# Two-gripper gantry loading robot for pipe shops

## Who needs it, and why
- We are an industrial piping contractor. We build the equipment of our own prefabrication shops and move it between projects.
- Fitters now sling pipes and spools by crane from rack to saw and welding station. This gantry loading robot should do it.
- Volume: 20 a year. Cost matters: a middle-priced machine.

## What it must do
- Carry 300 kg on each gripper, or 600 kg together on a pipe up to 6 m long.
- Take DN100 to DN400 (114 to 406 mm outside) without changing tools. Supports leave 75 mm free under the pipe.
- Hold the pipe's axis anywhere from 0.75 to 1.75 m above the floor.
- Reach 4 m along the bay, and 5 m across it with each gripper. Grip points must come within 0.5 m of each other.
- Move at 0.7 m/s horizontally and 0.35 m/s vertically.
- Repeat a position within 1 mm.
- Never drop a pipe when air or power fails.

## What it meets
- Four columns, 8.00 m apart across the bay and 6.04 m along it. Their caps are 3.0 m above the floor, each with four M24 bolts, 200 mm apart along the bay and 340 mm across.
- Supply: 400 V three-phase, 13 kW of motors, air at 0.6 MPa.

## Limits
- Everything that moves stays within 9.5 m across, 7.2 m along and 2.8 m above the caps.
- 4.3 t at most on the columns, without payload.
- Comes apart for a lorry; no single lift over 1 t.
- Two shifts a day, in grinding dust.
- Wearing and bought units in ISO or DIN sizes.

## Who makes it
- A steel fabrication shop with a small machine shop. Its saw takes 6 m, and its mill takes no long weldments.

The designer's answer:

## What the brief asks of the structure

I allow 170 kg for each lifting column, 170 kg for each gripper and 220 kg for each carriage.

- Lifted: 170 + 170 + 300 = 640 kg, or 6.3 kN.
- Traversed: 640 + 220 = 860 kg a carriage.
- Travelling: two carriages and a 1500 kg bridge, 3220 kg.

## 1. Rigid rams, not hoists

A load on 2 m of rope that stops from 0.7 m/s swings 0.7 × √(2/9.81) = 0.32 m. That rules out a 1 mm position, so each gripper hangs on a rigid ram.

The ram is a welded box of S355 plate, 180 × 180 × 2570, with 8 mm webs. With the ram down, a DN400 pipe hangs 2.57 m below the lower guide blocks. A traverse stop at peak thrust (5.05 kN on 860 kg, 5.9 m/s²) bends the ram there with about 7.3 kN m, and the load hanging off its axis (section 3) adds about 1.7. Across a hole the section modulus is about 320 cm³, so the stress is 28 MPa. Stiffness sets the size.

## 2. Two girders with the rams between them

One girder with the rams on its side would be lighter. But 16.9 kN at 240 mm from a 160 × 8 tube twists it by 0.0036 rad at mid-span, which moves a pipe 2.9 m below by 10 mm. With a girder on each side, the ram hangs midway between rails 430 apart.

A plain 160 tube would sag 24 mm under its half of the load, 8.4 kN at mid-span. With an 80 × 60 chord below it, on posts 415 apart, the second moment rises from 18 to about 131 million mm⁴ and the sag falls to about 3 mm, plus the give of the posts. A plain tube as stiff would be about 300 square and weigh 72 kg/m against 50. The runways are built the same way from 200 × 8 tube.

## 3. Gripping 390 mm inboard of the ram

Jaws straight under the rams would load them centrally. But the traverse drive reaches 420 mm to the left of a carriage's axis, and the neighbour's side plate stands 180 mm from its own. Grip points could then never come within 600 mm.

I set the jaws' plane 390 mm toward the middle. The buffers touch with the rams 1020 apart and the grips 240 apart; approach switches trip 200 mm earlier, at 440. The price is a standing moment on each ram, 300 × 9.81 × 0.39 = 1.15 kN m from the payload alone.

## 4. A tong that stays shut without air

A cylinder that squeezed the jaws directly would let go as its pressure leaked away. Here the cylinder drives a slide with a cam.

- The first 80 mm down spreads rollers on the jaws' upper arms, and the hooks close to a 20° vee under the pipe.
- The cam's flanks are then parallel to the stroke, so the pipe's weight can't push the slide back.
- A presser on the slide runs on and clamps the pipe into the vee. It meets DN400 after 91 mm and DN100 after 392 of the 400 mm stroke.

Bore 100 with a 25 rod gives 7363 mm² × 0.6 MPa = 4.4 kN. A lift stop at peak thrust raises the payload's force to 5.9 kN, so each jaw sees (4.4 + 5.9)/(2 cos 20°) = 5.5 kN. On a DN100 pipe that puts about 12 kN on a roller and 15 kN on a pivot.

The cam plate is 450 HB wear steel, the pivots hardened 42CrMo4 in bronze. Springs open the jaws; a broken spring leaves its jaw shut. Wide open, the pads stand about 480 mm apart for a 406 pipe.

## 5. Racks on every long axis

A 40 mm ball screw 8 m long whirls near 76 rpm; with a 40 mm lead that is 0.05 m/s. Module 3 helical racks have no such limit, and one rack serves both carriages. Each 20-tooth pinion moves 200 mm a turn.

| Axis | Motor, reducer | Speed | Thrust, rated / peak | Need |
|---|---|---|---|---|
| Travel, two drives | 2 kW, 10:1 | 0.83 m/s | 2.24 / 6.73 kN each | 6.4 kN together at 2 m/s² |
| Traverse | 1.5 kW, 10:1 | 0.83 m/s | 1.68 / 5.05 kN | 1.7 kN at 2 m/s² |
| Lift | 3 kW, 25:1 | 0.40 m/s | 7.05 / 12.55 kN | 6.3 kN standing |

The lift's brake holds 25 N m against 6.3 kN × 31.8 mm / 25 = 8.0 N m.

Travel runs on three size 35 blocks at each end. With both carriages at one side they carry 22 kN, nearly all of it on the two under the girders, about 11 kN each. Each carriage has four size 35 blocks, each ram four of size 30.

## 6. True guideways without a long mill

- Girders of 8112 and runways of 6300 exceed the saw, so each tube is three lengths, butt-welded over a post.
- Rail seats are welded last, packed level on the stress-relieved and straightened truss, and ground by 0.5 mm.
- A plug-welded strip, ground in the same holding, is the shoulder for rail and rack. The front traverse rail has none: it is screwed down behind the carriage, which follows the rear rail.
- Lift blocks sit on aluminium spacers, each milled to its measured gap.
- Every reducer sits on a slotted plate, and jack screws set the mesh.

## 7. Lines that follow three axes

Motor cables, control cables and air run through energy chains. The travel chain lies in a tray outside the left runway, with its upper run on two rollers. Two gliding chains run in troughs along the rear girder's posts. A chain from a mast on each carriage arches to the ram's top. Between them the cables lie inside the girders. Two pumps oil the travel, traverse and lift guides and the racks; the tongs have grease nipples.

## How it is made

At 20 a year no part earns a mould or a casting pattern.

- Trusses: sawn hollow section, S355 tubes with S235 posts and chords, welded and painted.
- Trucks, carriages, rams and tong frames: laser-cut plate, welded, with critical holes drilled in jigs afterwards.
- Jaws: plasma-cut from 50 mm S355, bores reamed.
- Drive plates, cam plates, stop lugs and spacers: milled. Pins and bushes: turned.
- Bought: guides, racks, servos, reducers, ISO 15552 cylinders, chains, buffers, switches.

## Assembly and service

1. Set the runways on the columns. Slots in the foot plates set the gauge, four M16 screws a foot the level. Fit rails, racks and blocks.
2. Screw on the trucks, lower the girders onto them, square the bridge, then ream and dowel. Fit its rails, rack and blocks, and set the travel drives in mesh.
3. Lower each carriage along the front girder and push it back onto its blocks. Set its traverse drive in mesh.
4. Raise each ram from below, fit its stop lugs, then set its drive in mesh.
5. Fit the masts and lift chains, bolt the tongs under the rams, and connect the lines.

Worn pads unscrew with their steel backs. Tubes have sleeved holes for lifting bars.

## Check against the brief

- **Payload 300 kg a gripper:** the lift's thrust suffices, 7.05 against 6.3 kN, also for 600 kg shared evenly by two. The need stays open until the cam rollers' rating at 12 kN is confirmed.
- **DN100 to DN400, 75 mm beneath:** met with new pads; the hooks swing 51 mm below a DN400 pipe. With worn pads DN100 is open (see below).
- **Axis height 0.75 to 1.75 m:** met for every size, 0.64 to 1.97 m between limit switches.
- **Reach:** met, 4.5 m along (4 asked) and 5.7 m across (5 asked) between switches. **Grip spacing:** met, 0.44 of 0.5 m.
- **Speeds:** met, 0.83 and 0.40 m/s against 0.7 and 0.35.
- **Repeat within 1 mm:** to be tested.
- **Air or power failure:** cam and brakes hold the pipe up, but without the clamp a traverse stop at 5.9 m/s² needs a pad friction of 0.56 along it. That is to be tested; if it falls short, the stop must be softer.
- **Columns, 400 V, 13 kW, 0.6 MPa:** met; the feet stand 8.00 × 6.04 m apart with slots at 200 × 340 mm, and the motors add up to 13 kW.
- **Space:** met, 8.5 of 9.5 m across, 6.5 of 7.2 m along and 2.6 of 2.8 m above the caps.
- **Mass:** not shown yet; 1300 (runways) + 1500 + 2 × 560 = 3.9 t is an estimate within a tenth of the 4.3 t, so the parts' weights are to be summed. **Lorry and single lifts:** met by estimate; the longest piece is a girder of 8.1 m, the heaviest a runway of about 650 kg.
- **Dust over two shifts:** to be tested; the guides' and racks' life is to be worked out. **ISO and DIN sizes:** missed in part; guides, cylinders and fasteners have them, but energy chains, servos, reducers, buffers, felt pinions, oil pumps and manifolds, chain rollers, valves and rod couplers come in their makers' sizes, and the jaw pads, pivot bushes, cam plates and jaw springs in mine. Before release I need your answer: will you take these as they are?
- **Cost:** not costed.

Still open:

- Neither end of the bridge floats. Ten degrees of warming lengthens it by 1 mm, which bends runways and columns. The side load on the travel blocks is to be worked out; if it is too high, one end must float.
- With a ram down, travel may brake at only 2 m/s². That takes 173 of the 200 mm before the buffer and leaves 32 ms to react. The drives' delay and the motor brakes' stop without power are to be worked out; the cams can move inward.
- DN100 is clamped 8 mm short of full stroke, where the tong counts as empty, so worn pads can make it misread. The lift is freed only within 5 mm of the pipe's size, so the pipe then stays on its supports until the pads are changed. The tong needs a longer stroke.
- The traverse chains' tabs pass the girder's posts by 4 mm, so the posts need a tolerance from the rail.

design.py (build123d, millimetres) builds the pieces and their assembly, and ends with product, the parts list, where each made piece names the folder of its shop programs. Its other words: bodies: what moves as one, the first standing still; joins: how the copies of a body hold; joints: a tree, each at 0 in the pose drawn; stops: copies that meet at the end of a range; loops: pins that close a linkage; couples: gears, screws, belts and cables; followers: pushed along until they touch; springs: their two ends; cables: drawn only; order: each copy with the way it comes from, and how far; show: about six seconds of the product at work; stands: false if it is held, hung or bolted down; mounted: what a wall, door or bench holds; carries: the load of its use; yearly: how many are made in a year; spec: the ratings, loads, sizes and flows of such a product; drives: what moves each axis; tools: tool points with their payload. Part 1 of 4:

FILE: design.py
"""Twin-ram truss gantry for pipe spools: a bridge on two runways, two carriages, two rams, two tongs.

The bridge travels along y, the carriages traverse along x, the rams lift along z.
The runways' foot plates are bolted to the columns of the site.
"""
from collections import defaultdict, namedtuple
from math import acos, atan, atan2, cos, degrees, pi, radians, sin, sqrt, tan

from build123d import *


# ---------------------------------------------------------------- sizes
TAP_DRILL = {3: 2.5, 5: 4.2, 6: 5, 8: 6.8, 10: 8.5, 12: 10.2, 16: 14}
PITCH = {3: 0.5, 5: 0.8, 6: 1, 8: 1.25, 10: 1.5, 12: 1.75, 16: 2}
FINE_PITCH = {10: 1, 12: 1, 16: 1.5, 18: 1.5, 20: 1.5}
CLEARANCE = {3: 3.4, 5: 5.5, 6: 6.6, 8: 9, 10: 11, 12: 13.5}
CAP_HEAD = {3: (5.5, 2.5), 5: (8.5, 4), 6: (10, 5), 8: (13, 6), 10: (16, 8), 12: (18, 10)}  # ISO 4762: head, key
SUNK_HEAD = {6: (13.4, 4), 10: (22.4, 6), 12: (26.9, 8)}  # ISO 10642: head, key
WASHER = {6: (6.4, 12, 1.6), 10: (10.5, 20, 2)}  # ISO 7089: bore, outside, thickness
PLAY, PRESS, LEAD_IN, RELIEF_R = 0.05, 0.04, 0.8, 0.5
DOWEL_TIGHT, DOWEL_EASY = 9.98, 10.03  # reamed holes for a 10 m6 dowel

# Trusses: X along, -Y outward, origin on top of the tube. The saw takes 6000, so long members are butt-welded over a post
Truss = namedtuple("Truss", "length tube splice sleeves posts pitch gap chord_h knee")
RUNWAY = Truss(length=6300, tube=200, splice=1350, sleeves=(-3000, -850, 0, 850, 3000), posts=11, pitch=450, gap=220, chord_h=80, knee=2475)
GIRDER = Truss(length=8112, tube=160, splice=2905, sleeves=(-2080, 0, 2080), posts=17, pitch=415, gap=230, chord_h=60, knee=3540)
SPAN, RAM_Z = 8000, 957  # the open jaws' tips lie on z = 0; the site's floor is about 1600 lower
RUNWAY_TOP = RAM_Z + 660
TUBE_WALL, POST, POST_WALL, CHORD_W, CHORD_WALL, SLOPE = 8, 60, 4, 80, 5, 45
SLEEVE_D, SLEEVE_WALL, VENT_D = 75, 5, 5
FOOT_L, FOOT_W, FOOT_T, FOOT_AT = 300, 450, 20, 3020
ANCHOR_SLOT, ANCHORS, LEVELLERS = (50, 26), (200, 340), (60, 340)  # four M24 in slots that set the span, four M16 that level the runway for grouting
EARTH_X, EARTH_AT, EARTH_LUG = -720, (45, 40), (22, 7, 1)  # earth screws on runways and truck; the lug's reach, barrel and thickness

# Tracks: X along, origin on the seat under the rail, rack toward +Y
GRIND = 0.5  # guideways are welded last, packed level on the stress-relieved and straightened weldment, and ground, as no mill here takes it
SEAT_T, SEAT_W, NARROW_SEAT = 20 - GRIND, 100, 50
STRIP_T, STRIP_W, RAM_STRIP_W, PLUG_WELD, PLUG_PITCH = 4, 40 - 2 * GRIND, 20 - GRIND, 10, 250  # datum strips, ground with their seats
Guide = namedtuple("Guide", "rail_w rail_h pitch screw screw_l sink_d sink_h height width length holes thread depth")
GUIDE_35 = Guide(34, 29, 80, 8, 30, 14, 12, 48, 100, 112, (62, 82), 10, 18)  # ISO 12090 size 35, flanged block
GUIDE_35_NARROW = GUIDE_35._replace(width=70, holes=(50, 50), thread=8, depth=12)  # ISO 12090 size 35; 1160 N m in roll
GUIDE_30 = Guide(28, 26, 80, 8, 25, 14, 12, 45, 60, 97, (40, 40), 8, 12)  # ISO 12090 size 30
GUIDE_20 = Guide(20, 17.5, 60, 5, 20, 9.5, 8.5, 30, 44, 77, (36, 32), 5, 8)  # ISO 12090 size 20
TRAVEL_RAIL, TRAVERSE_RAIL, LIFT_RAIL, TONG_RAIL = 6200, 7880, 2480, 960
TRAVEL_RACK, TRAVERSE_RACK, LIFT_RACK = 6000, 7860, 1750  # long rails and racks come in butted lengths, each line drawn as one
MODULE, TEETH, TOOTH_PITCH, PRESSURE, BACKLASH = 3, 20, 10, 20, 0.4  # helical, 200 a turn
HELIX = acos(MODULE * pi / TOOTH_PITCH)
PINION_R = TEETH * TOOTH_PITCH / 2 / pi
RACK, RACK_SCREW, RACK_PITCH, RACK_SINK = 29, -15, 125, (14, 9)  # section; screws from the pitch line
RACK_BACK = MODULE - RACK
RACK_LINE = GUIDE_35.rail_w / 2 + STRIP_W - RACK_BACK  # pitch line from the rail's middle

# Drives: origin on the reducer's mounting face, motor toward +Z, rack toward -Y
DRIVE_HEIGHT = 83  # mounting face over the rack's seat
Servo = namedtuple("Servo", "frame length spigot circle screw shaft shaft_l reducer_l")
TRAVEL_SERVO = Servo(176, 285, 114.3, 200, 12, 35, 65, 185)
TRAVERSE_SERVO = Servo(130, 200, 110, 145, 8, 22, 55, 150)
LIFT_SERVO = Servo(176, 240, 114.3, 200, 12, 35, 65, 170)
SERVO_FLANGE, ENCODER_CAP, PLUG_D, PLUG_OUT, PLUG_L, SOCKET = 20, 18, 26, 38, 75, (20, 22)
REDUCER_W, SPIGOT_D, SPIGOT_L, REDUCER_CIRCLE, REDUCER_THREAD = 125, 90, 30, 120, 16
SHAFT_D, SHAFT_END, JOURNAL_D, CARRIER_D, CARRIER_Z, HUB_D = 32, -83.5, 45, 85, (20, 70), 55
SHAFT_CAP, SHAFT_THREAD = (42, 8), 28  # centre hole DIN 332 M12
KEY_W, KEY_H, KEY_L, KEY_SEAT, KEY_Z = 10, 8, 45, 5, -58  # DIN 6885
PINION_FACE, PINION_HUB, SET_SCREW_Z, MESH_Z = 30, 54, -42, RACK / 2 - DRIVE_HEIGHT
FELT_TEETH, FELT_FACE, AXLE_D, AXLE_FOOT, AXLE_INLET = 12, 24, 10, (2, 29, 10), (0, 12, -44)  # greasing pinion
PLATE_W, PLATE_L, PLATE_T, SLOT_L, SLOTS, DRIVE_HOLE = 180, 270, 15, 23, (60, 220), 150
JACK_W, JACK_H, JACK_T, JACK_SCREWS, JACK_TRAVEL, JACK_TRAVERSE = 120, 90, 20, 70, 260, 145
Buffer = namedtuple("Buffer", "d length stud stud_l")
TRAVEL_BUFFER = Buffer(85, 76, 16, 16)  # 800 J over 36; the loaded bridge brings 1320 J to two
BUFFER = Buffer(65, 58, 12, 12)  # 500 J over 27; a loaded carriage brings 350 J, a loaded ram 440 J
SWITCH_L, SWITCH_GAP, CAM = 75, 1.5, (250, 20, 32)  # inductive M12 x 1, and the cam that it senses
TRAVEL_TRIP, TRAVERSE_TRIP, LIFT_TRIP = 200, 100, 30  # from switch to buffer: room to brake from full speed, also with a ram down
OIL_D, OIL_WAY, SADDLE = 4, 3, (20, 12, 2, 25)  # oil lines; cable saddles: opening, height, thickness, length

# Bridge: origin over the left-right middle, between the girders
BRIDGE_Y, GIRDER_Y, RAIL_Y = -1015, 240, 215
TRUCK_T, TRUCK_FRONT, TRUCK_REAR, TRUCK_IN, TRUCK_OUT, WING_W = 20 - 2 * GRIND, -820, 375, 80, 76, 300
TRAVEL_DRIVE_Y, TRUCK_BLOCKS, TRUCK_SWITCH, TRAVEL_CAM_Y = -600, (-750, -GIRDER_Y, GIRDER_Y), (-45, -420), -50
END_T, END_LOW, END_HOLE, LASHING_HOLE, LASHING_AT = 12, 110, 60, 45, ((-400, 35), (100, 35))
SHOE_L, SHOE_W, SHOE_T, SHOE_IN, SHOE_SCREWS, ACCESS_D = 260, 126, 20, 7, (84, 210), 18
TRUCK_Z = RUNWAY_TOP + SEAT_T + GUIDE_35.height
GIRDER_TOP = TRUCK_Z + TRUCK_T + SHOE_T + GIRDER.tube
END_STOP, STOP_LAP, BUFFER_LUG, REAR_WING = (50, 70, 265), 150, (70, 70, 25), (245, 325)  # the stops lap the runway's inner face
GIRDER_GLAND, GLAND_X, DROP_HOLE, DROP_X = 20, 3850, 50, 100
SADDLE_Y, SADDLES, SADDLE_PITCH = 52, 10, 780
PUMP_X, PUMP, PUMP_SCREWS = {-1: -2290, 1: -1880}, (180, 130, 140), 140  # front and rear; the girders are drilled alike
BLOCK_STOP, CAM_Y = (50, 100, 80), -280
SPLITTER, SPLITTER_SCREWS = (40, 130, 30), 110

# Carriages: origin on the ram's axis, under the decks
CARRIAGE_X, TRAVERSE_END, RAMS_APART = 720, 3560, 1020  # the last two with the buffers touching
EAR = (460, 80)  # the decks reach through the side plates as ears, and are ground under these for the blocks
DECK_Z = GIRDER_TOP + SEAT_T + GUIDE_35.height - GRIND
CARRIAGE_W, SIDE_T, DECK_T, WALL_T, HOST_T = 360, 12, 15, 6, 20
INSIDE_W = CARRIAGE_W - 2 * SIDE_T
TRAY_FRONT, TRAY_STEP, TRAY_LOW, TRAY_HIGH = -575, -285, 135, 152
CHEEK_FRONT, CHEEK_KNEE, CHEEK_REAR, CHEEK_HIGH, CHEEK_LOW = 140, 235, 385, 290, 200
WINDOWS = (((265, 172), (75, 125)), ((0, 65), (50, 85)))
SLEEVE_FRONT, SLEEVE_REAR, SLEEVE_DEPTH, TOE_DEPTH, TOE_SHIFT, STRIKER = -130, 143, 490, 35, 28, (40, 15)
CARRIAGE_BLOCK_X, LIFT_BLOCKS, SPACER_L, SHOULDER = 165, (-70, -435), 80, (10, 6)
LIFT_DRIVE_Z, WALL_TOP, LIFT_SWITCH_Z = 117, 237, 222
TRAVERSE_DRIVE_X, SHELF_OUT, SHELF_FRONT = -310, -420, 180  # the traverse drive stands beside the left cheek
SIDE_BUFFER, BUMPER, FEED_HOLE, FEED_AT = (-100, -130), 50, 45, (65, -276)
TAB_X, FEED_LOOP, FEED_RISER = 150, 225, 125  # inboard of the ram: the traverse chain's tab, the turn of its cables, and their way up the sleeve
APPROACH_AT = {-1: (-520, 100), 1: (-480, 100)}  # switches that watch the other carriage, out of each other's beam
MANIFOLD, MANIFOLD_AT, MANIFOLD_SCREWS, OUTLETS, OUTLET_PITCH = (150, 25, 20), (-215, 105), 130, 10, 11
OIL_PORT_X, OIL_HOLE, OIL_HOLE_AT = 118, 20, (143, 60)  # the traverse blocks are oiled from above, through the decks
MAST, MAST_Y, MAST_FOOT, MAST_SCREWS, ARM_T, ARM_Y = 40, 115, 20, (40, 125), 10, 235
BOX, BOX_AT, BOX_WALL, LID_T, BOX_SCREWS, LID_SCREWS = (110, 150, 48), (100, -370), 3, 4, (90, 164), (96, 136)
GLAND_D, GLANDS, GLAND_Z = 16, (-26, 0, 26), 30
BOARD, BOARD_Z, BOARD_SCREWS = (96, 100, 1.6), 10, (86, 90)

# Rams: origin under the flange
RAM, RAM_L, WEB_T, RAM_SIDE_T, CAP_T, LANE_W = 180, 2570, 8, 10 - GRIND, 10, 34  # a box of four plates
CAP_SINK = 52  # the chain starts inside the ram's top
RAM_HOLE, RAM_HOLES, RAM_HOLE_PITCH, RAM_FIRST_HOLE = 90, 16, 155, 155
FLANGE, FLANGE_SCREWS, FLANGE_DOWELS, FLANGE_HOLE = (210, 350, 20), (54, 270), ((-54, 110), (54, -110)), 80
LIFT_RAIL_Z, LIFT_RACK_Z, LIFT_RACK_X, RACK_SEAT = 1310, 1625, -50, (20 - GRIND, 12 - GRIND)
LIFT_UP, LIFT_DOWN = 310, 1300
LUG_X, LUG_W, LUG_L, LUG_BACK, LUG_TOE, LUG_REACH, LUG_BUFFER, LUG_R = 65, 40, 200, CAM[2], 25, 100, 71, 4
RAM_SADDLES, RAM_SADDLE_Y = (400, 1000, 1600, 2200), 36
LUG_SCREWS, LUG_DOWELS, LUG_SINK = (85, 125, 160), (45, 105), (15, 8.6)  # counterbores DIN 974 for M8
MOTOR_WALL_Y = RAM / 2 + RACK_SEAT[1] + DRIVE_HEIGHT - PLATE_T - HOST_T

# Tongs: origin under the ram's flange, +X toward the middle of the bridge
# The slide goes down: in its first 80 the cam shuts the jaws under the pipe, then its straight flanks lock them while the presser runs on and clamps
JAW_X, JAW_T, HEAD_GAP, BACK_T, COVER_T = 390, 50, 104, 12, 15
BACK_X, COVER_X = JAW_X - HEAD_GAP / 2 - BACK_T, JAW_X + HEAD_GAP / 2
HEAD_W, EAR_W, HEAD_TOP, EAR_TOP, HEAD_BOTTOM = 380, 540, -70, -270, -490
HEAD_BAR, BAR_SCREWS = (20, 130), 90
CHEEK_T, FOOT_H, FOOT_TOP_END, FOOT_KNEE, LEG_W, LEG_BOTTOM, CHEEK_HOLE, CHEEK_HOLE_AT = 12, 175, 140, 250, 35, -390, 70, (215, -85)
FOOT_END_T, SHELF_T, SHELF_START, SHELF_W, SHELF_Z = 10, 15, 195, 160, -460
PIVOT, JAW_OPEN, JAW_WIDE, ARM_END, ARM_R, HUB_R = (110, -450), 21, 29, (-6, 110), 22, 32  # the jaw is drawn shut, from its pivot, and stands 21 degrees open
JAW_INSIDE, JAW_OUTSIDE, JAW_TOP = ((0, -HUB_R), (66, -HUB_R), (122, -335)), ((82, -470), (180, -357), (124, 20)), 20
JAW_TIP, TIP_T, VEE, HOOK_L = (-106, -492), 16, 20, 175  # the pad's seat starts at the tip and rises by VEE degrees
PAD, PAD_BACK_T, PAD_AT, PAD_SCREWS, PAD_HOLE = (90, 46, 10), 6, 50, 60, 14
KNEE_HOLE, KNEE_HOLE_Y, ELBOW_HOLE_Y = 22, -355, -20
PIPE_D, SHOW_PIPE_D = 406.4, 219.1
PIN_D, PIN_PLAY, PIN_HEAD, PIN_CAP, GREASE_WAY, NIPPLE_THREAD = 20, 0.08, (30, 5), (32, 4), 64, (10, 8)
BUSH_D, BUSH_PRESS, BUSH_BORE = 25, 0.06, PIN_D + 0.03
SLIDE_W, SLIDE_L, SLIDE_TOP, SHOE_PLATE_T, TONG_RAIL_Z, TONG_BLOCKS = 50, 1010, -390, 10, 490, (-110, -320)  # SLIDE_TOP: its lower end with the tong wide open
CAM_T, CAM_SCREWS, CAM_DOWELS, CAM_R = 20, (70, 190, 310, 430), (130, 370), 60
CAM_FLANK = ((22, 26), (80, 105), (84, 128), (84, 465), (25, 500))  # nose, ramp, easing, straight flank and tail, from the slide's lower end
ROLLER_D, ROLLER_W, ROLLER_STUD = 40, 20, (18, 36.5, 19)  # cam follower KR 40: its stud is a plain 18 h7, with M18 x 1.5 on the last 19
ROLLER_SEAT = 18  # depth of the reamed seat for the stud's plain shank
SPRING_D, SPRING_WIRE, SPRING_COILS, SPRING_FREE = 40, 5, 30, 230  # it lifts the jaw's weight all the way open
SPRING_POST, POST_EYE, SPRING_PIN, SPRING_PIN_D, SPRING_PIN_L = 100, 14, (100, -85), 16, HEAD_GAP - 1
YOKE_T, YOKE_W, GUSSET, GUSSET_NOSE = 20, 60, (70, 120, 12), 15
CYLINDER_X, BORE, STROKE, CYLINDER_W, CAP_L, CYLINDER_SCREWS, BOSS_D = 255, 100, 400, 110, 44, 89, 55  # ISO 15552
REAR_BOSS_L, BOSS_HOLE = 4, BOSS_D + 1  # ISO 15552: the rear cap's boss, and its hole in the shelf
ROD_D, ROD_THREAD, ROD_THREAD_L, PISTON_L, ROD_NUT, COUPLER = 25, 20, 40, 50, 10, (62, 80)
VALVE, VALVE_Z, VALVE_SCREWS, TRANSMITTER = (35, 150, 50), -100, 60, (12, 14, 30)  # the transmitter's height, width and place across the barrel

# Energy chains: origin at the fixed end, which leaves toward +X and bends toward +Z
Chain = namedtuple("Chain", "width radius reach")  # reach: from the fixed end to the moving one
CHAIN_H, CHAIN_SIDE, CHAIN_CHEEK, CHAIN_BAR, CHAIN_PIN, CHAIN_STOP, CHAIN_GIVE = 35, 6.3, 3, 4, 10, 8, 4
CHAIN_PITCH, BEND_LINKS, CHAIN_RUNS = 52, 6, (17, 3)  # lift chain: links in its bend and in its two runs
LIFT_CHAIN_X, TRAVERSE_LANE, TRAVERSE_FEED, TRAVEL_FEED = 35, 184, 270, 230
BRACKET_L, CHAIN_FLANGE, TAB_T, CARRIAGE_TAB_T, WINDOW_H, LINING = 30, (6, 26), 6, 10, 25, 1.2
LIFT_CHAIN = Chain(width=100, radius=CHAIN_PITCH / 2 / sin(pi / 2 / BEND_LINKS), reach=(CHAIN_RUNS[0] - CHAIN_RUNS[1]) * CHAIN_PITCH)
TRAVEL_CHAIN = Chain(width=150, radius=100, reach=TRAVEL_FEED - BRIDGE_Y)
TRAVERSE_CHAIN = Chain(width=44, radius=80, reach=CARRIAGE_X - TAB_X + CARRIAGE_TAB_T / 2 - TRAVERSE_FEED)
TRAVEL_RUN, TRAVERSE_RUN = 1890, 1775  # lower runs; these chains are closed ones, drawn as sleeves round their cables
TONGUE, TONGUE_SCREWS = (45, 6), (-20, 20)  # the traverse chains' fixed ends lie flat, so that an upper run glides over them
CHAIN_ROLLERS, CHAIN_ROLLER_D, CHAIN_SAG = (780, 1300), 50, 3  # they carry the travel chain's upper run, whose longest span is then 1550
Tray = namedtuple("Tray", "length width inner outer t start floor")
TRAVEL_TRAY = Tray(length=2950, width=165, inner=100, outer=40, t=3, start=-2350, floor=RUNWAY_TOP - 250)
TRAVERSE_TRAY = Tray(length=1640, width=52, inner=65, outer=0, t=2, start=TRAVERSE_FEED - TONGUE[0], floor=GIRDER_TOP - 389)  # two lengths a side; the chains glide in this trough
CONNECTOR, CONNECTOR_Y, CONNECTOR_SCREWS = (130, 120, 90), 520, 80


# ---------------------------------------------------------------- patterns and figures worked out from the sizes
def row(length, pitch):
    """An even number of evenly pitched places, centred on a length."""
    count = 2 * int((length - 40 + pitch) / pitch / 2)
    return [(k - (count - 1) / 2) * pitch for k in range(count)]


def grid(dx, dy, nx=2, ny=2, at=(0, 0)):
    return [(at[0] + (i - (nx - 1) / 2) * dx, at[1] + (j - (ny - 1) / 2) * dy) for i in range(nx) for j in range(ny)]


def square_on(circle):
    return grid(circle / sqrt(2), circle / sqrt(2))


def turned(at, angle):
    return tuple(Vector(*at).rotate(Axis.Z, angle))[:2]


def slide_z(opening):
    """Height of the slide's lower end while the rollers run on the cam's ramp."""
    y, z = (a + b for a, b in zip(PIVOT, turned(ARM_END, opening)))
    (y0, z0), (y1, z1) = CAM_FLANK[:2]
    ramp = atan2(y1 - y0, z1 - z0)
    return z - z0 - ((y - y0) * cos(ramp) - ROLLER_D / 2) / sin(ramp)


def pipe_z(d):
    """Height of a pipe's axis on the shut jaws' pads."""
    apex = PIVOT[1] + JAW_TIP[1] - (PIVOT[0] + JAW_TIP[0]) * tan(radians(VEE))
    return apex + (PAD_BACK_T + PAD[2] + d / 2) / cos(radians(VEE))


def grip(d):
    """The slide's travel from the drawn pose, negative downward, at which the presser meets a pipe."""
    return pipe_z(d) + d / 2 + PAD[2] + PAD_BACK_T + SHOE_PLATE_T - SLIDE_Z


PINION_Y = RACK_LINE + PINION_R
FELT_X = PINION_R * (1 + FELT_TEETH / TEETH)
AXLE_SCREW = (FELT_X + AXLE_FOOT[0], AXLE_FOOT[1])
PLATE_SCREWS = grid(*SLOTS, nx=3)
LIFT_PINION_X = LIFT_RACK_X + PINION_R
STOP_Y = (RUNWAY.tube + END_STOP[1]) / 2
TRUCK_LUGS = ((TRAVEL_DRIVE_Y - WING_W / 2, -1), (REAR_WING[1], 1))  # edge of the wing, and its way
TRAVEL_RANGE = [way * (TRAVEL_RAIL / 2 - BUFFER_LUG[2] - TRAVEL_BUFFER.length) - BRIDGE_Y - y for y, way in TRUCK_LUGS]
SLIDE_Z = slide_z(JAW_OPEN)
TONG_WIDE = SLIDE_TOP - SLIDE_Z
CYLINDER_L = STROKE + PISTON_L + 2 * CAP_L
PAD_SEAT = Pos(*JAW_TIP) * Rot(0, 0, VEE) * Pos(PAD_AT, 0) * Rot(-90, 0, 0)
PAD_HOLES = grid(PAD_SCREWS, 0, ny=1)
SLIDE_FACE = HEAD_GAP / 2 - GUIDE_20.height
BUMPER_L = (RAMS_APART - CARRIAGE_W) / 2 - BUFFER.length
CHAIN_END_Z = RAM_Z + FLANGE[2] + RAM_L - CAP_SINK - LIFT_CHAIN.reach
MAST_X, MAST_L = -(INSIDE_W - MAST) / 2, CHAIN_END_Z - ARM_T - DECK_Z - MAST_FOOT
LUGS = ((DECK_Z - SLEEVE_DEPTH - LIFT_UP - BUFFER.length - RAM_Z, 1), (DECK_Z + WALL_TOP + STRIKER[1] + LIFT_DOWN + BUFFER.length - RAM_Z, -1))  # face of the toe, and its way
HEAD_BARS = [(s * (w - HEAD_BAR[0]) / 2, top - HEAD_BAR[1] / 2) for w, top in ((HEAD_W, HEAD_TOP), (EAR_W, EAR_TOP)) for s in (-1, 1)]

# A drilled hole: mouth, direction, kind ("drill", "ream", "tap" or "fine" for a fine thread), size, depth, and whether it goes through
Drilled = namedtuple("Drilled", "at way kind d depth through")


def through(points, t, kind, d):
    """Holes down through a plate that lies on z = 0."""
    return [Drilled((x, y, t), (0, 0, -1), kind, d, t, True) for x, y in points]


def blind(points, way, d, depth):
    return [Drilled(tuple(p), tuple(way), "tap", d, depth, False) for p in points]


def chain_screws(chain, at=(0, 0), way=1):
    """The two screws of a chain's end flange: X across the chain's height, Y across its width."""
    return grid(0, chain.width - 22, nx=1, at=(at[0] + way * (CHAIN_H + CHAIN_FLANGE[1]) / 2, at[1]))


def tube_holes(truss, places, d, faces=(-1, 1), kind="drill"):
    return [Drilled((x, s * truss.tube / 2, 0), (0, -s, 0), kind, d, TUBE_WALL, True) for x in places for s in faces]


def seat_holes(rail, rack=0, hand=1):
    """Taps in one half of a seat, which starts at the middle of its track."""
    points = [(x, 0) for x in row(rail, GUIDE_35.pitch)] + [(x, RACK_LINE + RACK_SCREW) for x in (row(rack, RACK_PITCH) if rack else [])]
    return through([p for p in points if hand * p[0] > 0], SEAT_T, "tap", 8)


def plug_holes(length, width):
    return through([(x, width / 2) for x in row(length, PLUG_PITCH)], STRIP_T, "drill", PLUG_WELD)


def side_holes(right):
    holes = through([p for z in LIFT_BLOCKS for p in grid(*GUIDE_30.holes, at=(0, z))], SIDE_T, "drill", CLEARANCE[8]) + through([SIDE_BUFFER], SIDE_T, "tap", BUFFER.stud)
    holes += through([(0, z) for z in LIFT_BLOCKS], SIDE_T, "ream", DOWEL_EASY) + through([APPROACH_AT[1 if right else -1]], SIDE_T, "fine", 12)
    if right:
        holes += through(grid(MANIFOLD_SCREWS, 0, ny=1, at=MANIFOLD_AT), SIDE_T, "tap", 5)
        return holes + through([(MOTOR_WALL_Y + HOST_T + PLATE_T / 2, LIFT_DRIVE_Z)], SIDE_T, "tap", 12)
    return holes + through([(MAST_Y, z) for z in MAST_SCREWS], SIDE_T, "drill", CLEARANCE[10])


def deck_screws(y):
    return [p for s in (-1, 1) for p in grid(*GUIDE_35_NARROW.holes, at=(s * CARRIAGE_BLOCK_X, y))]


def deck_holes(y):
    return through(deck_screws(y), DECK_T, "drill", CLEARANCE[8]) + through(grid(2 * OIL_PORT_X, 0, ny=1, at=(0, y)), DECK_T, "drill", OIL_D)


TRAVEL_LANE = (RUNWAY.tube + TRAVEL_TRAY.width) / 2
TAB_BELOW, TAB_ABOVE = CHAIN_H / 2, CHAIN_H / 2 + CHAIN_FLANGE[1]
TRAVEL_CHAIN_Z = TRAVEL_TRAY.floor + TRAVEL_TRAY.t + TAB_BELOW
TRAVERSE_CHAIN_Z = TRAVERSE_TRAY.floor + TRAVERSE_TRAY.t + TAB_BELOW
TAB_EDGE_SCREWS = (0, 30)
TAB_WALL_SCREWS = {s: [(-s * TAB_X, TRAVERSE_CHAIN_Z + 2 * TRAVERSE_CHAIN.radius - DECK_Z - x) for x in TAB_EDGE_SCREWS] for s in (-1, 1)}
TRUCK_BLOCK_SCREWS = [p for y in TRUCK_BLOCKS for p in grid(*GUIDE_35.holes[::-1], at=(0, y))]
TRUCK_SHOE_SCREWS = [p for s in (-1, 1) for p in grid(*SHOE_SCREWS, at=(SHOE_IN, s * GIRDER_Y))]
SHOE_DOWELS = grid(0, SHOE_SCREWS[1], nx=1, at=(SHOE_IN, 0))
CHAIN_ROLLER_Z = TRAVEL_CHAIN_Z + 2 * TRAVEL_CHAIN.radius - (CHAIN_H + CHAIN_ROLLER_D) / 2 - CHAIN_SAG - RUNWAY_TOP
TRUCK_DRIVE_SCREWS = [(PINION_Y + v, TRAVEL_DRIVE_Y + u) for u, v in PLATE_SCREWS]
HOLES = {
    "Runway tube": tube_holes(RUNWAY, RUNWAY.sleeves[1:-1], SLEEVE_D) + tube_holes(RUNWAY, [EARTH_X], 6, (-1,), "tap")
    + [Drilled((-y, -RUNWAY.tube / 2, CHAIN_ROLLER_Z + RUNWAY.tube / 2), (0, 1, 0), "tap", 12, TUBE_WALL, True) for y in CHAIN_ROLLERS],
    "Runway end tube": tube_holes(RUNWAY, [RUNWAY.sleeves[-1] - RUNWAY.splice], SLEEVE_D),
    "Girder tube": tube_holes(GIRDER, GIRDER.sleeves, SLEEVE_D) + tube_holes(GIRDER, [x + s * PUMP_SCREWS / 2 for x in PUMP_X.values() for s in (-1, 1)], 8, (-1,), "tap")
    + [Drilled((s * DROP_X, 0, -GIRDER.tube / 2), (0, 0, 1), "drill", DROP_HOLE, TUBE_WALL, True) for s in (-1, 1)],
    "Girder end tube": tube_holes(GIRDER, [GLAND_X - GIRDER.splice], GIRDER_GLAND, (-1,), "fine")  # and the way for a key to the travel blocks' screws
    + [Drilled((x, y, s * GIRDER.tube / 2), (0, 0, -s), "drill", ACCESS_D, TUBE_WALL, True) for x, y in grid(*GUIDE_35.holes[::-1], at=(SPAN / 2 - GIRDER.splice, 0)) for s in (-1, 1)],
    "Foot plate": through(grid(*LEVELLERS), FOOT_T, "tap", 16),
    "Post": [Drilled((POST / 2, POST / 2, 0), (0, -1, 0), "drill", VENT_D, POST_WALL, True)],
    "Runway seat": seat_holes(TRAVEL_RAIL, TRAVEL_RACK),
    "Runway mirror seat": seat_holes(TRAVEL_RAIL, TRAVEL_RACK, -1),
    "Front girder seat": seat_holes(TRAVERSE_RAIL),
    "Rear girder seat": seat_holes(TRAVERSE_RAIL, TRAVERSE_RACK),
    "Rear girder mirror seat": seat_holes(TRAVERSE_RAIL, TRAVERSE_RACK, -1),
    "Runway datum strip": plug_holes(TRAVEL_RAIL / 2, STRIP_W),
    "Girder datum strip": plug_holes(TRAVERSE_RAIL / 2, STRIP_W),
    "Ram datum strip": plug_holes(LIFT_RAIL, RAM_STRIP_W),
    "Truck plate": through(TRUCK_BLOCK_SCREWS, TRUCK_T, "drill", CLEARANCE[10]) + through(TRUCK_SHOE_SCREWS, TRUCK_T, "tap", 12)
    + through([(x, y + s * GIRDER_Y) for x, y in SHOE_DOWELS for s in (-1, 1)], TRUCK_T, "ream", DOWEL_EASY)
    + through(TRUCK_DRIVE_SCREWS, TRUCK_T, "tap", 10) + through([TRUCK_SWITCH], TRUCK_T, "fine", 12)
    + through(grid(0, SPLITTER_SCREWS, nx=1), TRUCK_T, "tap", 5) + through([EARTH_AT], TRUCK_T, "tap", 6),
    "Buffer lug": through([(0, 0)], BUFFER_LUG[2], "tap", TRAVEL_BUFFER.stud),
    "Girder shoe": through(grid(*SHOE_SCREWS, at=(SHOE_IN, 0)), SHOE_T, "drill", CLEARANCE[12]) + through(grid(*GUIDE_35.holes[::-1]), SHOE_T, "drill", ACCESS_D)
    + through(SHOE_DOWELS, SHOE_T, "ream", DOWEL_TIGHT),
    "Jack block": through(grid(JACK_SCREWS, 0, ny=1, at=(0, HOST_T + PLATE_T / 2)), JACK_T, "tap", 12),
    "Drive plate": through(square_on(REDUCER_CIRCLE), PLATE_T, "drill", CLEARANCE[8]) + through([AXLE_SCREW], PLATE_T, "tap", 6),
    "Left side plate": side_holes(False),
    "Right side plate": side_holes(True),
    "Front deck": deck_holes(-RAIL_Y) + through([(0, CAM_Y)], DECK_T, "fine", 12) + through(grid(*BOX_SCREWS, at=BOX_AT), DECK_T, "tap", 5),
    "Rear deck": deck_holes(RAIL_Y),
    "Motor wall": through([(LIFT_PINION_X + v, LIFT_DRIVE_Z + u) for u, v in PLATE_SCREWS], HOST_T, "tap", 10) + through([(LUG_X, LIFT_SWITCH_Z)], HOST_T, "fine", 12),
    "Drive shelf": through(PLATE_SCREWS, HOST_T, "tap", 10),
    "Bumper bar": blind([(0, 0, BUMPER_L)], (0, 0, -1), BUFFER.stud, 16),
    "Chain mast": blind([(z - MAST_FOOT, -MAST / 2, 0) for z in MAST_SCREWS], (0, 1, 0), 10, 16),
    "Long chain arm": through(chain_screws(LIFT_CHAIN, (LIFT_CHAIN_X + 2 * LIFT_CHAIN.radius, 0)), ARM_T, "tap", 6),
    "Short chain arm": through(chain_screws(LIFT_CHAIN, (-LIFT_CHAIN_X - 2 * LIFT_CHAIN.radius, 0), -1), ARM_T, "tap", 6),
    "Travel tab": through(chain_screws(TRAVEL_CHAIN), TAB_T, "tap", 6),
    "Carriage tab": through(chain_screws(TRAVERSE_CHAIN), CARRIAGE_TAB_T, "tap", 6)
    + blind([(x, TRAVERSE_LANE - SLEEVE_REAR, CARRIAGE_TAB_T / 2) for x in TAB_EDGE_SCREWS], (0, -1, 0), 6, 8),
    "Sleeve rear wall": through(TAB_WALL_SCREWS[-1] + TAB_WALL_SCREWS[1], WALL_T, "drill", CLEARANCE[6]),
    "Ram side": through([(LIFT_RAIL_Z + z, 0) for z in row(LIFT_RAIL, GUIDE_30.pitch)], RAM_SIDE_T, "tap", 8),
    "Ram rear web": through([(face + way * z, LUG_X) for face, way in LUGS for z in LUG_SCREWS], WEB_T, "tap", 8)
    + through([(face + way * z, LUG_X) for face, way in LUGS for z in LUG_DOWELS], WEB_T, "ream", DOWEL_EASY),
    "Ram rack seat": through([(x, 0) for x in row(LIFT_RACK, RACK_PITCH)], RACK_SEAT[1], "tap", 8),
    "Ram flange": through(grid(*FLANGE_SCREWS, nx=4), FLANGE[2], "drill", CLEARANCE[12]) + through(FLANGE_DOWELS, FLANGE[2], "ream", DOWEL_EASY),
    "Ram cap": through([p for way in (-1, 1) for p in chain_screws(LIFT_CHAIN, (LIFT_CHAIN_X, 0), way)], CAP_T, "tap", 6),
    "Stop lug": through([(x, 0) for x in LUG_SCREWS], LUG_BACK, "drill", CLEARANCE[8]) + through([(x, 0) for x in LUG_DOWELS], LUG_BACK, "ream", DOWEL_TIGHT)
    + [Drilled((0, 0, LUG_BUFFER), (-1, 0, 0), "tap", BUFFER.stud, LUG_TOE, True)],
    "Foot top": through(grid(*FLANGE_SCREWS, nx=4), FLANGE[2], "tap", 12) + through(FLANGE_DOWELS, FLANGE[2], "ream", DOWEL_TIGHT),
    "Foot end": through(grid(VALVE_SCREWS, 0, ny=1, at=(0, VALVE_Z)), FOOT_END_T, "tap", 5),
    "Cylinder shelf": through(grid(CYLINDER_SCREWS, CYLINDER_SCREWS, at=(CYLINDER_X, 0)), SHELF_T, "drill", CLEARANCE[10]),
    "Head plate": through([(s * PIVOT[0], PIVOT[1]) for s in (-1, 1)], BACK_T, "ream", PIN_D),
    "Head cover": through([(s * PIVOT[0], PIVOT[1]) for s in (-1, 1)], COVER_T, "ream", PIN_D)
    + through([p for at in HEAD_BARS for p in grid(0, BAR_SCREWS, nx=1, at=at)], COVER_T, "drill", CLEARANCE[8])
    + through([p for z in TONG_BLOCKS for p in grid(*GUIDE_20.holes[::-1], at=(0, z))], COVER_T, "drill", CLEARANCE[5]),
    "Head bar": blind([(x, 0, HEAD_GAP) for x in (-BAR_SCREWS / 2, BAR_SCREWS / 2)], (0, 0, -1), 8, 20),
    "Jaw": through([(0, 0)], JAW_T, "ream", BUSH_D)
    + [Drilled((*ARM_END, z), (0, 0, way), "ream", ROLLER_STUD[0], ROLLER_SEAT, False) for z, way in ((JAW_T, -1), (0, 1))]  # a seat in each face, so that one jaw serves both sides
    + [Drilled((*ARM_END, JAW_T - ROLLER_SEAT), (0, 0, -1), "fine", ROLLER_STUD[0], JAW_T - 2 * ROLLER_SEAT, True)]
    + [Drilled((JAW_OUTSIDE[1][0], KNEE_HOLE_Y, JAW_T / 2), (-1, 0, 0), "drill", KNEE_HOLE, JAW_OUTSIDE[1][0] - JAW_INSIDE[2][0] + 25, True)]
    + [Drilled((JAW_OUTSIDE[2][0] + 10, ELBOW_HOLE_Y, JAW_T / 2), (-1, 0, 0), "drill", KNEE_HOLE, 25, False)]
    + blind([(SPRING_POST, JAW_TOP, JAW_T / 2)], (0, -1, 0), 8, 16)
    + blind([(PAD_SEAT * Pos(*at)).position + (0, 0, JAW_T / 2) for at in PAD_HOLES], -PAD_SEAT.z_axis.direction, 6, 9),
    "Pad back": through(PAD_HOLES, PAD_BACK_T, "drill", CLEARANCE[6]),
    "Presser shoe": through(PAD_HOLES, SHOE_PLATE_T, "tap", 6),
    "Cam plate": through([(0, z) for z in CAM_SCREWS], CAM_T, "drill", CLEARANCE[10]) + through([(0, z) for z in CAM_DOWELS], CAM_T, "ream", DOWEL_EASY),
    "Slide bar": blind([(0, TONG_RAIL_Z + z, SLIDE_W) for z in row(TONG_RAIL, GUIDE_20.pitch)], (0, 0, -1), 5, 14)
    + blind([(0, z, 0) for z in CAM_SCREWS], (0, 0, 1), 10, 18) + through([(0, z) for z in CAM_DOWELS], SLIDE_W, "ream", DOWEL_TIGHT),
    "Yoke": through([(CYLINDER_X, 0)], YOKE_T, "drill", ROD_THREAD + 2),
}
ON_BASE = (Align.CENTER, Align.CENTER, Align.MIN)
UNDER = (Align.CENTER, Align.CENTER, Align.MAX)


def drill(holes):
    """Cuts holes in the part that is being built. A blind thread has its core hole three pitches deeper."""
    tools = []
    for h in holes:
        mouth = Plane(h.at, z_dir=h.way)
        if h.through:
            tools.append(Solid.make_cylinder(h.d / 2, h.depth + 2, mouth.offset(-1)))
        elif h.kind in ("drill", "ream"):
            tools.append(Solid.make_cylinder(h.d / 2, h.depth, mouth))
        else:
            tools += [Solid.make_cylinder(h.d / 2, h.depth, mouth), Solid.make_cylinder(TAP_DRILL[h.d] / 2, 3 * PITCH[h.d], mouth.offset(h.depth))]
    add(tools, mode=Mode.SUBTRACT, clean=False)


def span(x0, x1, y0, y1, mode=Mode.ADD):
    """A rectangle between limits, in the sketch that is being drawn."""
    with Locations(((x0 + x1) / 2, (y0 + y1) / 2)):
        Rectangle(abs(x1 - x0), abs(y1 - y0), mode=mode)


def disc(d, z0, z1, mode=Mode.ADD):
    """A cylinder on the Z axis of the part that is being built."""
    with Locations((0, 0, min(z0, z1))):
        Cylinder(d / 2, abs(z1 - z0), align=ON_BASE, mode=mode)


# ---------------------------------------------------------------- trusses
def box_section(w, h, wall, x0, x1, bevels=(0, 0), holes=()):
    """Cold-formed hollow section along X, its ends sawn at a slant about Y."""
    with BuildPart() as bar:
        with BuildSketch(Plane.YZ.offset(x0 - h)):
            RectangleRounded(w, h, 2 * wall)
            RectangleRounded(w - 2 * wall, h - 2 * wall, wall, mode=Mode.SUBTRACT)
        extrude(amount=x1 - x0 + 2 * h)
        for x, bevel, keep in ((x0, bevels[0], Keep.TOP), (x1, bevels[1], Keep.BOTTOM)):
            split(bisect_by=Plane((x, 0, 0), z_dir=(1, 0, -tan(radians(bevel)))), keep=keep)
        if holes:
            drill(holes)
    return bar.part


def diagonal_length(truss):
    return (truss.gap + truss.chord_h / 2) / sin(radians(SLOPE))


# Sawn hollow sections: width, height, wall, start, end, slant of the two cuts, holes
SECTIONS = {
    "Runway tube": (RUNWAY.tube, RUNWAY.tube, TUBE_WALL, -RUNWAY.splice, RUNWAY.splice, (0, 0), HOLES["Runway tube"]),
    "Runway end tube": (RUNWAY.tube, RUNWAY.tube, TUBE_WALL, 0, RUNWAY.length / 2 - RUNWAY.splice, (0, 0), HOLES["Runway end tube"]),
    "Runway post": (POST, POST, POST_WALL, 0, RUNWAY.gap, (0, 0), HOLES["Post"]),
    "Runway chord": (CHORD_W, RUNWAY.chord_h, CHORD_WALL, -RUNWAY.knee, RUNWAY.knee, (SLOPE / 2, -SLOPE / 2), []),
    "Runway diagonal": (CHORD_W, RUNWAY.chord_h, CHORD_WALL, 0, diagonal_length(RUNWAY), (SLOPE / 2, SLOPE - 90), []),
    "Girder tube": (GIRDER.tube, GIRDER.tube, TUBE_WALL, -GIRDER.splice, GIRDER.splice, (0, 0), HOLES["Girder tube"]),
    "Girder end tube": (GIRDER.tube, GIRDER.tube, TUBE_WALL, 0, GIRDER.length / 2 - GIRDER.splice, (0, 0), HOLES["Girder end tube"]),
    "Girder post": (POST, POST, POST_WALL, 0, GIRDER.gap, (0, 0), HOLES["Post"]),
    "Girder chord": (CHORD_W, GIRDER.chord_h, CHORD_WALL, 0, GIRDER.knee, (0, -SLOPE / 2), []),
    "Girder diagonal": (CHORD_W, GIRDER.chord_h, CHORD_WALL, 0, diagonal_length(GIRDER), (SLOPE / 2, SLOPE - 90), []),
}


def make_runway_tube():
    return box_section(*SECTIONS["Runway tube"])


def make_runway_end_tube():
    return box_section(*SECTIONS["Runway end tube"])


def make_runway_post():
    return box_section(*SECTIONS["Runway post"])


def make_runway_chord():
    return box_section(*SECTIONS["Runway chord"])


def make_runway_diagonal():
    return box_section(*SECTIONS["Runway diagonal"])


def make_girder_tube():
    return box_section(*SECTIONS["Girder tube"])


def make_girder_end_tube():
    return box_section(*SECTIONS["Girder end tube"])


def make_girder_post():
    return box_section(*SECTIONS["Girder post"])


def make_girder_chord():
    return box_section(*SECTIONS["Girder chord"])


def make_girder_diagonal():
    return box_section(*SECTIONS["Girder diagonal"])


def lifting_sleeve(length):
    """Welded through both walls of a tube; takes a lifting bar."""
    with BuildPart() as sleeve:
        Cylinder(SLEEVE_D / 2, length)
        Hole(SLEEVE_D / 2 - SLEEVE_WALL)
    return sleeve.part


def make_runway_sleeve():
    return lifting_sleeve(RUNWAY.tube)


def make_girder_sleeve():
    return lifting_sleeve(GIRDER.tube)


def make_foot_plate():
    with BuildPart() as plate:
        with BuildSketch():
            RectangleRounded(FOOT_L, FOOT_W, 10)
            with GridLocations(*ANCHORS, 2, 2):
                SlotOverall(*ANCHOR_SLOT, rotation=90, mode=Mode.SUBTRACT)
        extrude(amount=FOOT_T)
        drill(HOLES["Foot plate"])
    return plate.part


def seat(length, width, holes):
    """Half a seat, from the middle of its track. On a wide one, the datum strip lies on the land between the two ground lanes."""
    with BuildPart() as bar:
        with BuildSketch(Plane.YZ):
            span(-NARROW_SEAT / 2, width - NARROW_SEAT / 2, 0, SEAT_T)
            if width > NARROW_SEAT:
                span(GUIDE_35.rail_w / 2, RACK_LINE + RACK_BACK, SEAT_T, SEAT_T + GRIND)
        extrude(amount=length)
        drill(holes)
    return bar.part


def make_runway_seat():
    return seat(TRAVEL_RAIL / 2, SEAT_W, HOLES["Runway seat"])


def make_runway_mirror_seat():
    return seat(-TRAVEL_RAIL / 2, SEAT_W, HOLES["Runway mirror seat"])


def make_front_girder_seat():
    """It has no datum strip: its rail is screwed down behind the carriage, which follows the rear rail."""
    return seat(TRAVERSE_RAIL / 2, NARROW_SEAT, HOLES["Front girder seat"])


def make_rear_girder_seat():
    return seat(TRAVERSE_RAIL / 2, SEAT_W, HOLES["Rear girder seat"])


def make_rear_girder_mirror_seat():
    return seat(-TRAVERSE_RAIL / 2, SEAT_W, HOLES["Rear girder mirror seat"])


def datum_strip(length, width, holes):
    """Plug-welded on a seat. The rail is pushed against its ground edge y = 0, and a rack against the other."""
    with BuildPart() as strip:
        Box(length, width, STRIP_T, align=(Align.CENTER, Align.MIN, Align.MIN))
        drill(holes)
    return strip.part


def make_runway_datum_strip():
    return datum_strip(TRAVEL_RAIL / 2, STRIP_W, HOLES["Runway datum strip"])


def make_girder_datum_strip():
    return datum_strip(TRAVERSE_RAIL / 2, STRIP_W, HOLES["Girder datum strip"])


def make_ram_datum_strip():
    return datum_strip(LIFT_RAIL, RAM_STRIP_W, HOLES["Ram datum strip"])


def make_end_stop():
    with BuildPart() as stop:
        Box(*END_STOP, align=ON_BASE)
    return stop.part


def chain_tray(tray, holes):
    """Folded channel along X; the inner flange, at y = 0, is welded to the truss."""
    with BuildPart() as channel:
        with BuildSketch(Plane.YZ) as section:
            span(0, tray.width, 0, tray.inner + 4 * tray.t)
            fillet(section.vertices().group_by(Axis.Y)[0], 2 * tray.t)
            with Locations((tray.width / 2, tray.t + tray.inner)):
                RectangleRounded(tray.width - 2 * tray.t, 2 * tray.inner, tray.t, mode=Mode.SUBTRACT)
            span(0, tray.width / 2, tray.inner, 2 * tray.inner, Mode.SUBTRACT)
            span(tray.width / 2, tray.width, tray.outer, 2 * tray.inner, Mode.SUBTRACT)
        extrude(amount=tray.length)
        drill(holes)
    return channel.part


CONNECTOR_HOLES = grid(CONNECTOR_SCREWS, 0, ny=1, at=(CONNECTOR_Y - TRAVEL_TRAY.start, TRAVEL_TRAY.width / 2))
TONGUE_TAPS = grid(0, TONGUE_SCREWS[1], nx=1, at=(TONGUE_SCREWS[0], 0))
TONGUE_HOLES = grid(TRAVERSE_TRAY.length - 2 * (TONGUE[0] + TONGUE_SCREWS[0]), 0, ny=1, at=(TRAVERSE_TRAY.length / 2, (TRAVERSE_TRAY.width - TONGUE_SCREWS[1]) / 2))  # those not used are drains


def make_travel_tray():
    return chain_tray(TRAVEL_TRAY, through(CONNECTOR_HOLES, TRAVEL_TRAY.t, "drill", CLEARANCE[6]))


def make_traverse_tray():
    """One side of the trough, which is too narrow to fold whole; two are stitch-welded floor to floor, from below."""
    tray = TRAVERSE_TRAY
    with BuildPart() as angle:
        with BuildSketch(Plane.YZ) as section:
            span(0, tray.width / 2, 0, tray.inner)
            span(tray.t, tray.width / 2, tray.t, tray.inner, Mode.SUBTRACT)
            for corner, radius in ((0, 2 * tray.t), (tray.t, tray.t)):
                fillet(section.vertices().sort_by_distance((corner, corner, 0))[0], radius)
        extrude(amount=tray.length)
        drill(through(TONGUE_HOLES, tray.t, "drill", CLEARANCE[5]))
    return angle.part


def chain_window(chain, at=(0, 0)):
    with Locations(at):
        RectangleRounded(WINDOW_H, chain.width - 2 * TAB_T, 3, mode=Mode.SUBTRACT)


def chain_tab(chain, holes, reach=0, t=TAB_T):
    """Carries a chain's end flange; the cables pass through its window. reach: from the chain's middle to what it is fixed to."""
    with BuildPart() as tab:
        with BuildSketch():
            span(TAB_T - t - TAB_BELOW, TAB_ABOVE, -chain.width / 2, reach or chain.width / 2)
            chain_window(chain)
        extrude(amount=t)
        drill(holes)
    return tab.part


def make_travel_tab():
    return chain_tab(TRAVEL_CHAIN, HOLES["Travel tab"])


def make_carriage_tab():
    """Its free edge is flush with the chain, to pass the rear girder's posts."""
    return chain_tab(TRAVERSE_CHAIN, HOLES["Carriage tab"], TRAVERSE_LANE - SLEEVE_REAR, CARRIAGE_TAB_T)


# ---------------------------------------------------------------- bridge
def make_truck_tab():
    """Hangs from the left truck and draws the travel chain; it passes over the chain's rollers. X points up, Y toward the runway."""
    rise = TRUCK_Z + TRUCK_T - TRAVEL_CHAIN_Z - 2 * TRAVEL_CHAIN.radius
    half, wall = TRAVEL_CHAIN.width / 2, TRAVEL_LANE - TRUCK_OUT
    with BuildPart() as tab:
        with BuildSketch():
            Polygon((-TAB_BELOW, half), (-TAB_BELOW, -half), (TAB_ABOVE, -half), (rise + 100, half), (rise + 100, wall), (rise, wall), (rise - TRUCK_T, half), align=None)
            chain_window(TRAVEL_CHAIN)
        extrude(amount=TAB_T)
        drill(HOLES["Travel tab"])
    return tab.part


def make_truck_plate():
    """Origin over the rail, +X toward the middle of the bridge; turned over for the other end."""
    with BuildPart() as plate:
        with BuildSketch() as outline:
            span(-TRUCK_OUT, TRUCK_IN, TRUCK_FRONT, TRUCK_REAR)
            span(0, PINION_Y + JACK_TRAVEL, TRAVEL_DRIVE_Y - WING_W / 2, TRAVEL_DRIVE_Y + WING_W / 2)
            span(0, STOP_Y + BUFFER_LUG[0] / 2, *REAR_WING)
            fillet(outline.vertices().group_by(Axis.X)[-1], 15)
            with Locations((PINION_Y, TRAVEL_DRIVE_Y)):
                Circle(DRIVE_HOLE / 2, mode=Mode.SUBTRACT)
        extrude(amount=TRUCK_T)
        drill(HOLES["Truck plate"])
    return plate.part


def make_truck_end_plate():
    """Closes the girders' ends and stiffens the truck; the cables enter by its two upper holes."""
    high, end = SHOE_T + GIRDER.tube, GIRDER_Y + GIRDER.tube / 2
    with BuildPart() as plate:
        with BuildSketch():
            Polygon((TRUCK_FRONT, 0), (end, 0), (end, high), (-end, high), (-end, END_LOW), (TRUCK_FRONT + 30, END_LOW), (TRUCK_FRONT, END_LOW - 30), align=None)
            with Locations(*grid(2 * GIRDER_Y, 0, ny=1, at=(0, SHOE_T + GIRDER.tube / 2))):
                Circle(END_HOLE / 2, mode=Mode.SUBTRACT)
            with Locations(*LASHING_AT):
                Circle(LASHING_HOLE / 2, mode=Mode.SUBTRACT)
        extrude(amount=END_T)
    return plate.part


def make_girder_shoe():
    """The four large holes clear the heads of the guide block's screws. All are drilled on the welded girder, to the span."""
    with BuildPart() as shoe:
        with BuildSketch():
            with Locations((SHOE_IN, 0)):
                RectangleRounded(SHOE_W, SHOE_L, 10)
        extrude(amount=SHOE_T)
        drill(HOLES["Girder shoe"])
    return shoe.part


def make_buffer_lug():
    with BuildPart() as lug:
        Box(*BUFFER_LUG, align=ON_BASE)
        drill(HOLES["Buffer lug"])
    return lug.part

def make_carriage_stop():
    with BuildPart() as stop:
        Box(*BLOCK_STOP)
    return stop.part


def make_limit_cam():
    with BuildPart() as cam:
        Box(*CAM, align=ON_BASE)
    return cam.part


def make_jack_block():
    with BuildPart() as block:
        with BuildSketch() as outline:
            span(-JACK_W / 2, JACK_W / 2, 0, JACK_H)
            chamfer(outline.vertices().group_by(Axis.Y)[-1], 20)
        extrude(amount=JACK_T)
        drill(HOLES["Jack block"])
    return block.part


def make_shaft_cap():
    """Holds a pinion against its shaft's shoulder, under the thrust of its helical teeth. The key takes the torque."""
    with BuildPart() as cap:
        disc(SHAFT_CAP[0], 0, SHAFT_CAP[1])
        with Locations((0, 0, SHAFT_CAP[1])):
            CounterSinkHole(CLEARANCE[12] / 2, SUNK_HEAD[12][0] / 2, counter_sink_angle=90)
    return cap.part


def make_drive_plate():
    """Centres the reducer's 90 spigot, and slides toward the rack in its slots."""
    with BuildPart() as plate:
        with BuildSketch():
            RectangleRounded(PLATE_W, PLATE_L, 8)
            Circle(SPIGOT_D / 2, mode=Mode.SUBTRACT)
            with Locations(*PLATE_SCREWS):
                SlotOverall(SLOT_L, CLEARANCE[10], rotation=90, mode=Mode.SUBTRACT)
        extrude(amount=PLATE_T)
        chamfer(plate.edges().filter_by(GeomType.CIRCLE).group_by(SortBy.RADIUS)[-1].sort_by(Axis.Z)[-1], LEAD_IN)
        drill(HOLES["Drive plate"])
    return plate.part


# ---------------------------------------------------------------- carriage
def side_plate(holes):
    """Tray wall, sleeve side and motor cheek in one plate; its toe carries the lower striker bar, and the traverse chain's cables enter by the inboard plate's round hole. X points to the rear, Y up."""
    with BuildPart() as plate:
        with BuildSketch() as outline:
            Polygon((TRAY_FRONT, 0), (SLEEVE_FRONT, 0), (SLEEVE_FRONT, -SLEEVE_DEPTH), (SLEEVE_REAR, -SLEEVE_DEPTH), (SLEEVE_REAR, 0), (CHEEK_REAR, 0),
                    (CHEEK_REAR, CHEEK_LOW), (CHEEK_KNEE, CHEEK_HIGH), (CHEEK_FRONT, CHEEK_HIGH), (CHEEK_FRONT, TRAY_HIGH), (TRAY_STEP, TRAY_HIGH),
                    (TRAY_STEP, TRAY_LOW), (TRAY_FRONT, TRAY_LOW), align=None)
            fillet(outline.vertices().filter_by(lambda v: v.Y > 1), 6)
            span(0, SLEEVE_REAR + STRIKER[0], -SLEEVE_DEPTH - TOE_DEPTH, STRIKER[1] - SLEEVE_DEPTH)
            for y in (-RAIL_Y, RAIL_Y):
                span(y - EAR[1] / 2, y + EAR[1] / 2, 0, DECK_T, Mode.SUBTRACT)
            for at, size in WINDOWS:
                with Locations(at):
                    RectangleRounded(*size, 12, mode=Mode.SUBTRACT)
            with Locations(FEED_AT):
                Circle(FEED_HOLE / 2, mode=Mode.SUBTRACT)
        extrude(amount=SIDE_T)
        drill(holes)
    return plate.part


def make_left_side_plate():
    return side_plate(HOLES["Left side plate"])


def make_right_side_plate():
    return side_plate(HOLES["Right side plate"])


def deck(front, rear, rail, holes):
    with BuildPart() as plate:
        with BuildSketch():
            span(-INSIDE_W / 2, INSIDE_W / 2, front, rear)
            with Locations((0, rail)):
                Rectangle(*EAR)
        extrude(amount=DECK_T)
        with Locations((0, rail, 0)):
            Box(*EAR, GRIND, align=ON_BASE, mode=Mode.SUBTRACT)
        drill(holes)
    return plate.part


def make_front_deck():
    return deck(TRAY_FRONT, SLEEVE_FRONT + WALL_T, -RAIL_Y, HOLES["Front deck"])


def make_rear_deck():
    return deck(SLEEVE_REAR - WALL_T, CHEEK_REAR, RAIL_Y, HOLES["Rear deck"])


def sleeve_wall(holes=()):
    with BuildPart() as wall:
        with BuildSketch():
            span(-INSIDE_W / 2, INSIDE_W / 2, -SLEEVE_DEPTH, 0)
        extrude(amount=WALL_T)
        if holes:
            drill(holes)
    return wall.part


def make_sleeve_front_wall():
    return sleeve_wall()


def make_sleeve_rear_wall():
    """The traverse chain's tab is screwed on at its inboard edge, so that the chain's bend stays short of the girder's diagonal."""
    return sleeve_wall(HOLES["Sleeve rear wall"])


def make_motor_wall():
    with BuildPart() as wall:
        with BuildSketch():
            span(-INSIDE_W / 2, INSIDE_W / 2, DECK_T, WALL_TOP)
            with Locations((LIFT_PINION_X, LIFT_DRIVE_Z)):
                Circle(DRIVE_HOLE / 2, mode=Mode.SUBTRACT)
            with Locations(OIL_HOLE_AT):
                Circle(OIL_HOLE / 2, mode=Mode.SUBTRACT)
        extrude(amount=HOST_T)
        drill(HOLES["Motor wall"])
    return wall.part


def make_striker_bar():
    """The flat face that a buffer of the ram meets."""
    with BuildPart() as bar:
        Box(INSIDE_W, *STRIKER, align=ON_BASE)
    return bar.part


def make_drive_shelf():
    """Carries the traverse drive; origin on the pinion's axis."""
    with BuildPart() as shelf:
        with BuildSketch() as outline:
            span(SHELF_OUT - TRAVERSE_DRIVE_X, -CARRIAGE_W / 2 - TRAVERSE_DRIVE_X, SHELF_FRONT - RAIL_Y - PINION_Y, JACK_TRAVERSE)
            fillet(outline.vertices().group_by(Axis.X)[0], 15)
            with Locations((-TRAVERSE_DRIVE_X, -PINION_Y)):
                Rectangle(*EAR, mode=Mode.SUBTRACT)
            Circle(DRIVE_HOLE / 2, mode=Mode.SUBTRACT)
        extrude(amount=HOST_T)
        drill(HOLES["Drive shelf"])
    return shelf.part


SPACER_T = INSIDE_W / 2 - RAM / 2 - GUIDE_30.height


def make_block_spacer():
    """Each is milled to its own gap, measured between the welded sleeve and a block on the ground ram. Its shoulder and dowel take the block's side load; origin on the block's seat."""
    half = GUIDE_30.width / 2
    with BuildPart() as spacer:
        with BuildSketch(Plane.YZ):
            span(-half, half + SHOULDER[0], -SPACER_T, 0)
            span(half, half + SHOULDER[0], 0, SHOULDER[1])
        extrude(amount=SPACER_L / 2, both=True)
        with GridLocations(*GUIDE_30.holes, 2, 2):
            Hole(CLEARANCE[8] / 2)
        Hole(DOWEL_TIGHT / 2)
    return spacer.part


def make_bumper_bar():
    """Its buffer meets the other carriage's before the tongs can touch."""
    with BuildPart() as bar:
        Box(BUMPER, BUMPER, BUMPER_L, align=ON_BASE)
        drill(HOLES["Bumper bar"])
    return bar.part


def make_chain_mast():
    with BuildPart() as mast:
        with Locations((MAST_L / 2, 0, 0)):
            Box(MAST_L, MAST, MAST)
        drill(HOLES["Chain mast"])
    return mast.part


def chain_arm(side, holes):
    """Reaches from the mast, behind the ram, to the lift chain's lower end."""
    x, half, pad = side * (LIFT_CHAIN_X + 2 * LIFT_CHAIN.radius), LIFT_CHAIN.width / 2 + 5, MAST / 2 + 8
    y = ARM_Y if side > 0 else MAST_Y
    with BuildPart() as arm:
        with BuildSketch() as outline:
            span(x - side * (TAB_BELOW + 5), x + side * TAB_ABOVE, -half, y + pad)
            span(MAST_X, x, y - pad, y + pad)
            span(MAST_X - pad, MAST_X + pad, MAST_Y - pad, y + pad)
            fillet(outline.vertices(), 5)
            chain_window(LIFT_CHAIN, (x, 0))
        extrude(amount=ARM_T)
        drill(holes)
    return arm.part


def make_long_chain_arm():
    return chain_arm(1, HOLES["Long chain arm"])


def make_short_chain_arm():
    return chain_arm(-1, HOLES["Short chain arm"])


def make_distribution_board():
    with BuildPart() as board:
        Box(*BOARD, align=ON_BASE)
        with GridLocations(*BOARD_SCREWS, 2, 2):
            Hole(1.6)
    return board.part


# ---------------------------------------------------------------- ram
def ram_web(holes):
    """X runs up the ram from the flange's underside."""
    with BuildPart() as web:
        with BuildSketch():
            span(FLANGE[2], FLANGE[2] + RAM_L, -RAM / 2, RAM / 2)
            with Locations(*[(RAM_FIRST_HOLE + k * RAM_HOLE_PITCH, 0) for k in range(RAM_HOLES)]):
                Circle(RAM_HOLE / 2, mode=Mode.SUBTRACT)
        extrude(amount=WEB_T)
        if holes:
            drill(holes)
    return web.part


def make_ram_front_web():
    return ram_web([])


def make_ram_rear_web():
    return ram_web(HOLES["Ram rear web"])


def make_ram_side():
    """The rail lies in a ground lane, with the datum strip on its +Y side. Both lanes and the rack's seat are ground in one holding of the welded ram."""
    with BuildPart() as side:
        with BuildSketch(Plane.YZ.offset(FLANGE[2])):
            span(WEB_T - RAM / 2, RAM / 2 - WEB_T, 0, RAM_SIDE_T + GRIND)
            span(GUIDE_30.rail_w / 2 - LANE_W, GUIDE_30.rail_w / 2, RAM_SIDE_T, RAM_SIDE_T + GRIND, Mode.SUBTRACT)
        extrude(amount=RAM_L)
        drill(HOLES["Ram side"])
    return side.part
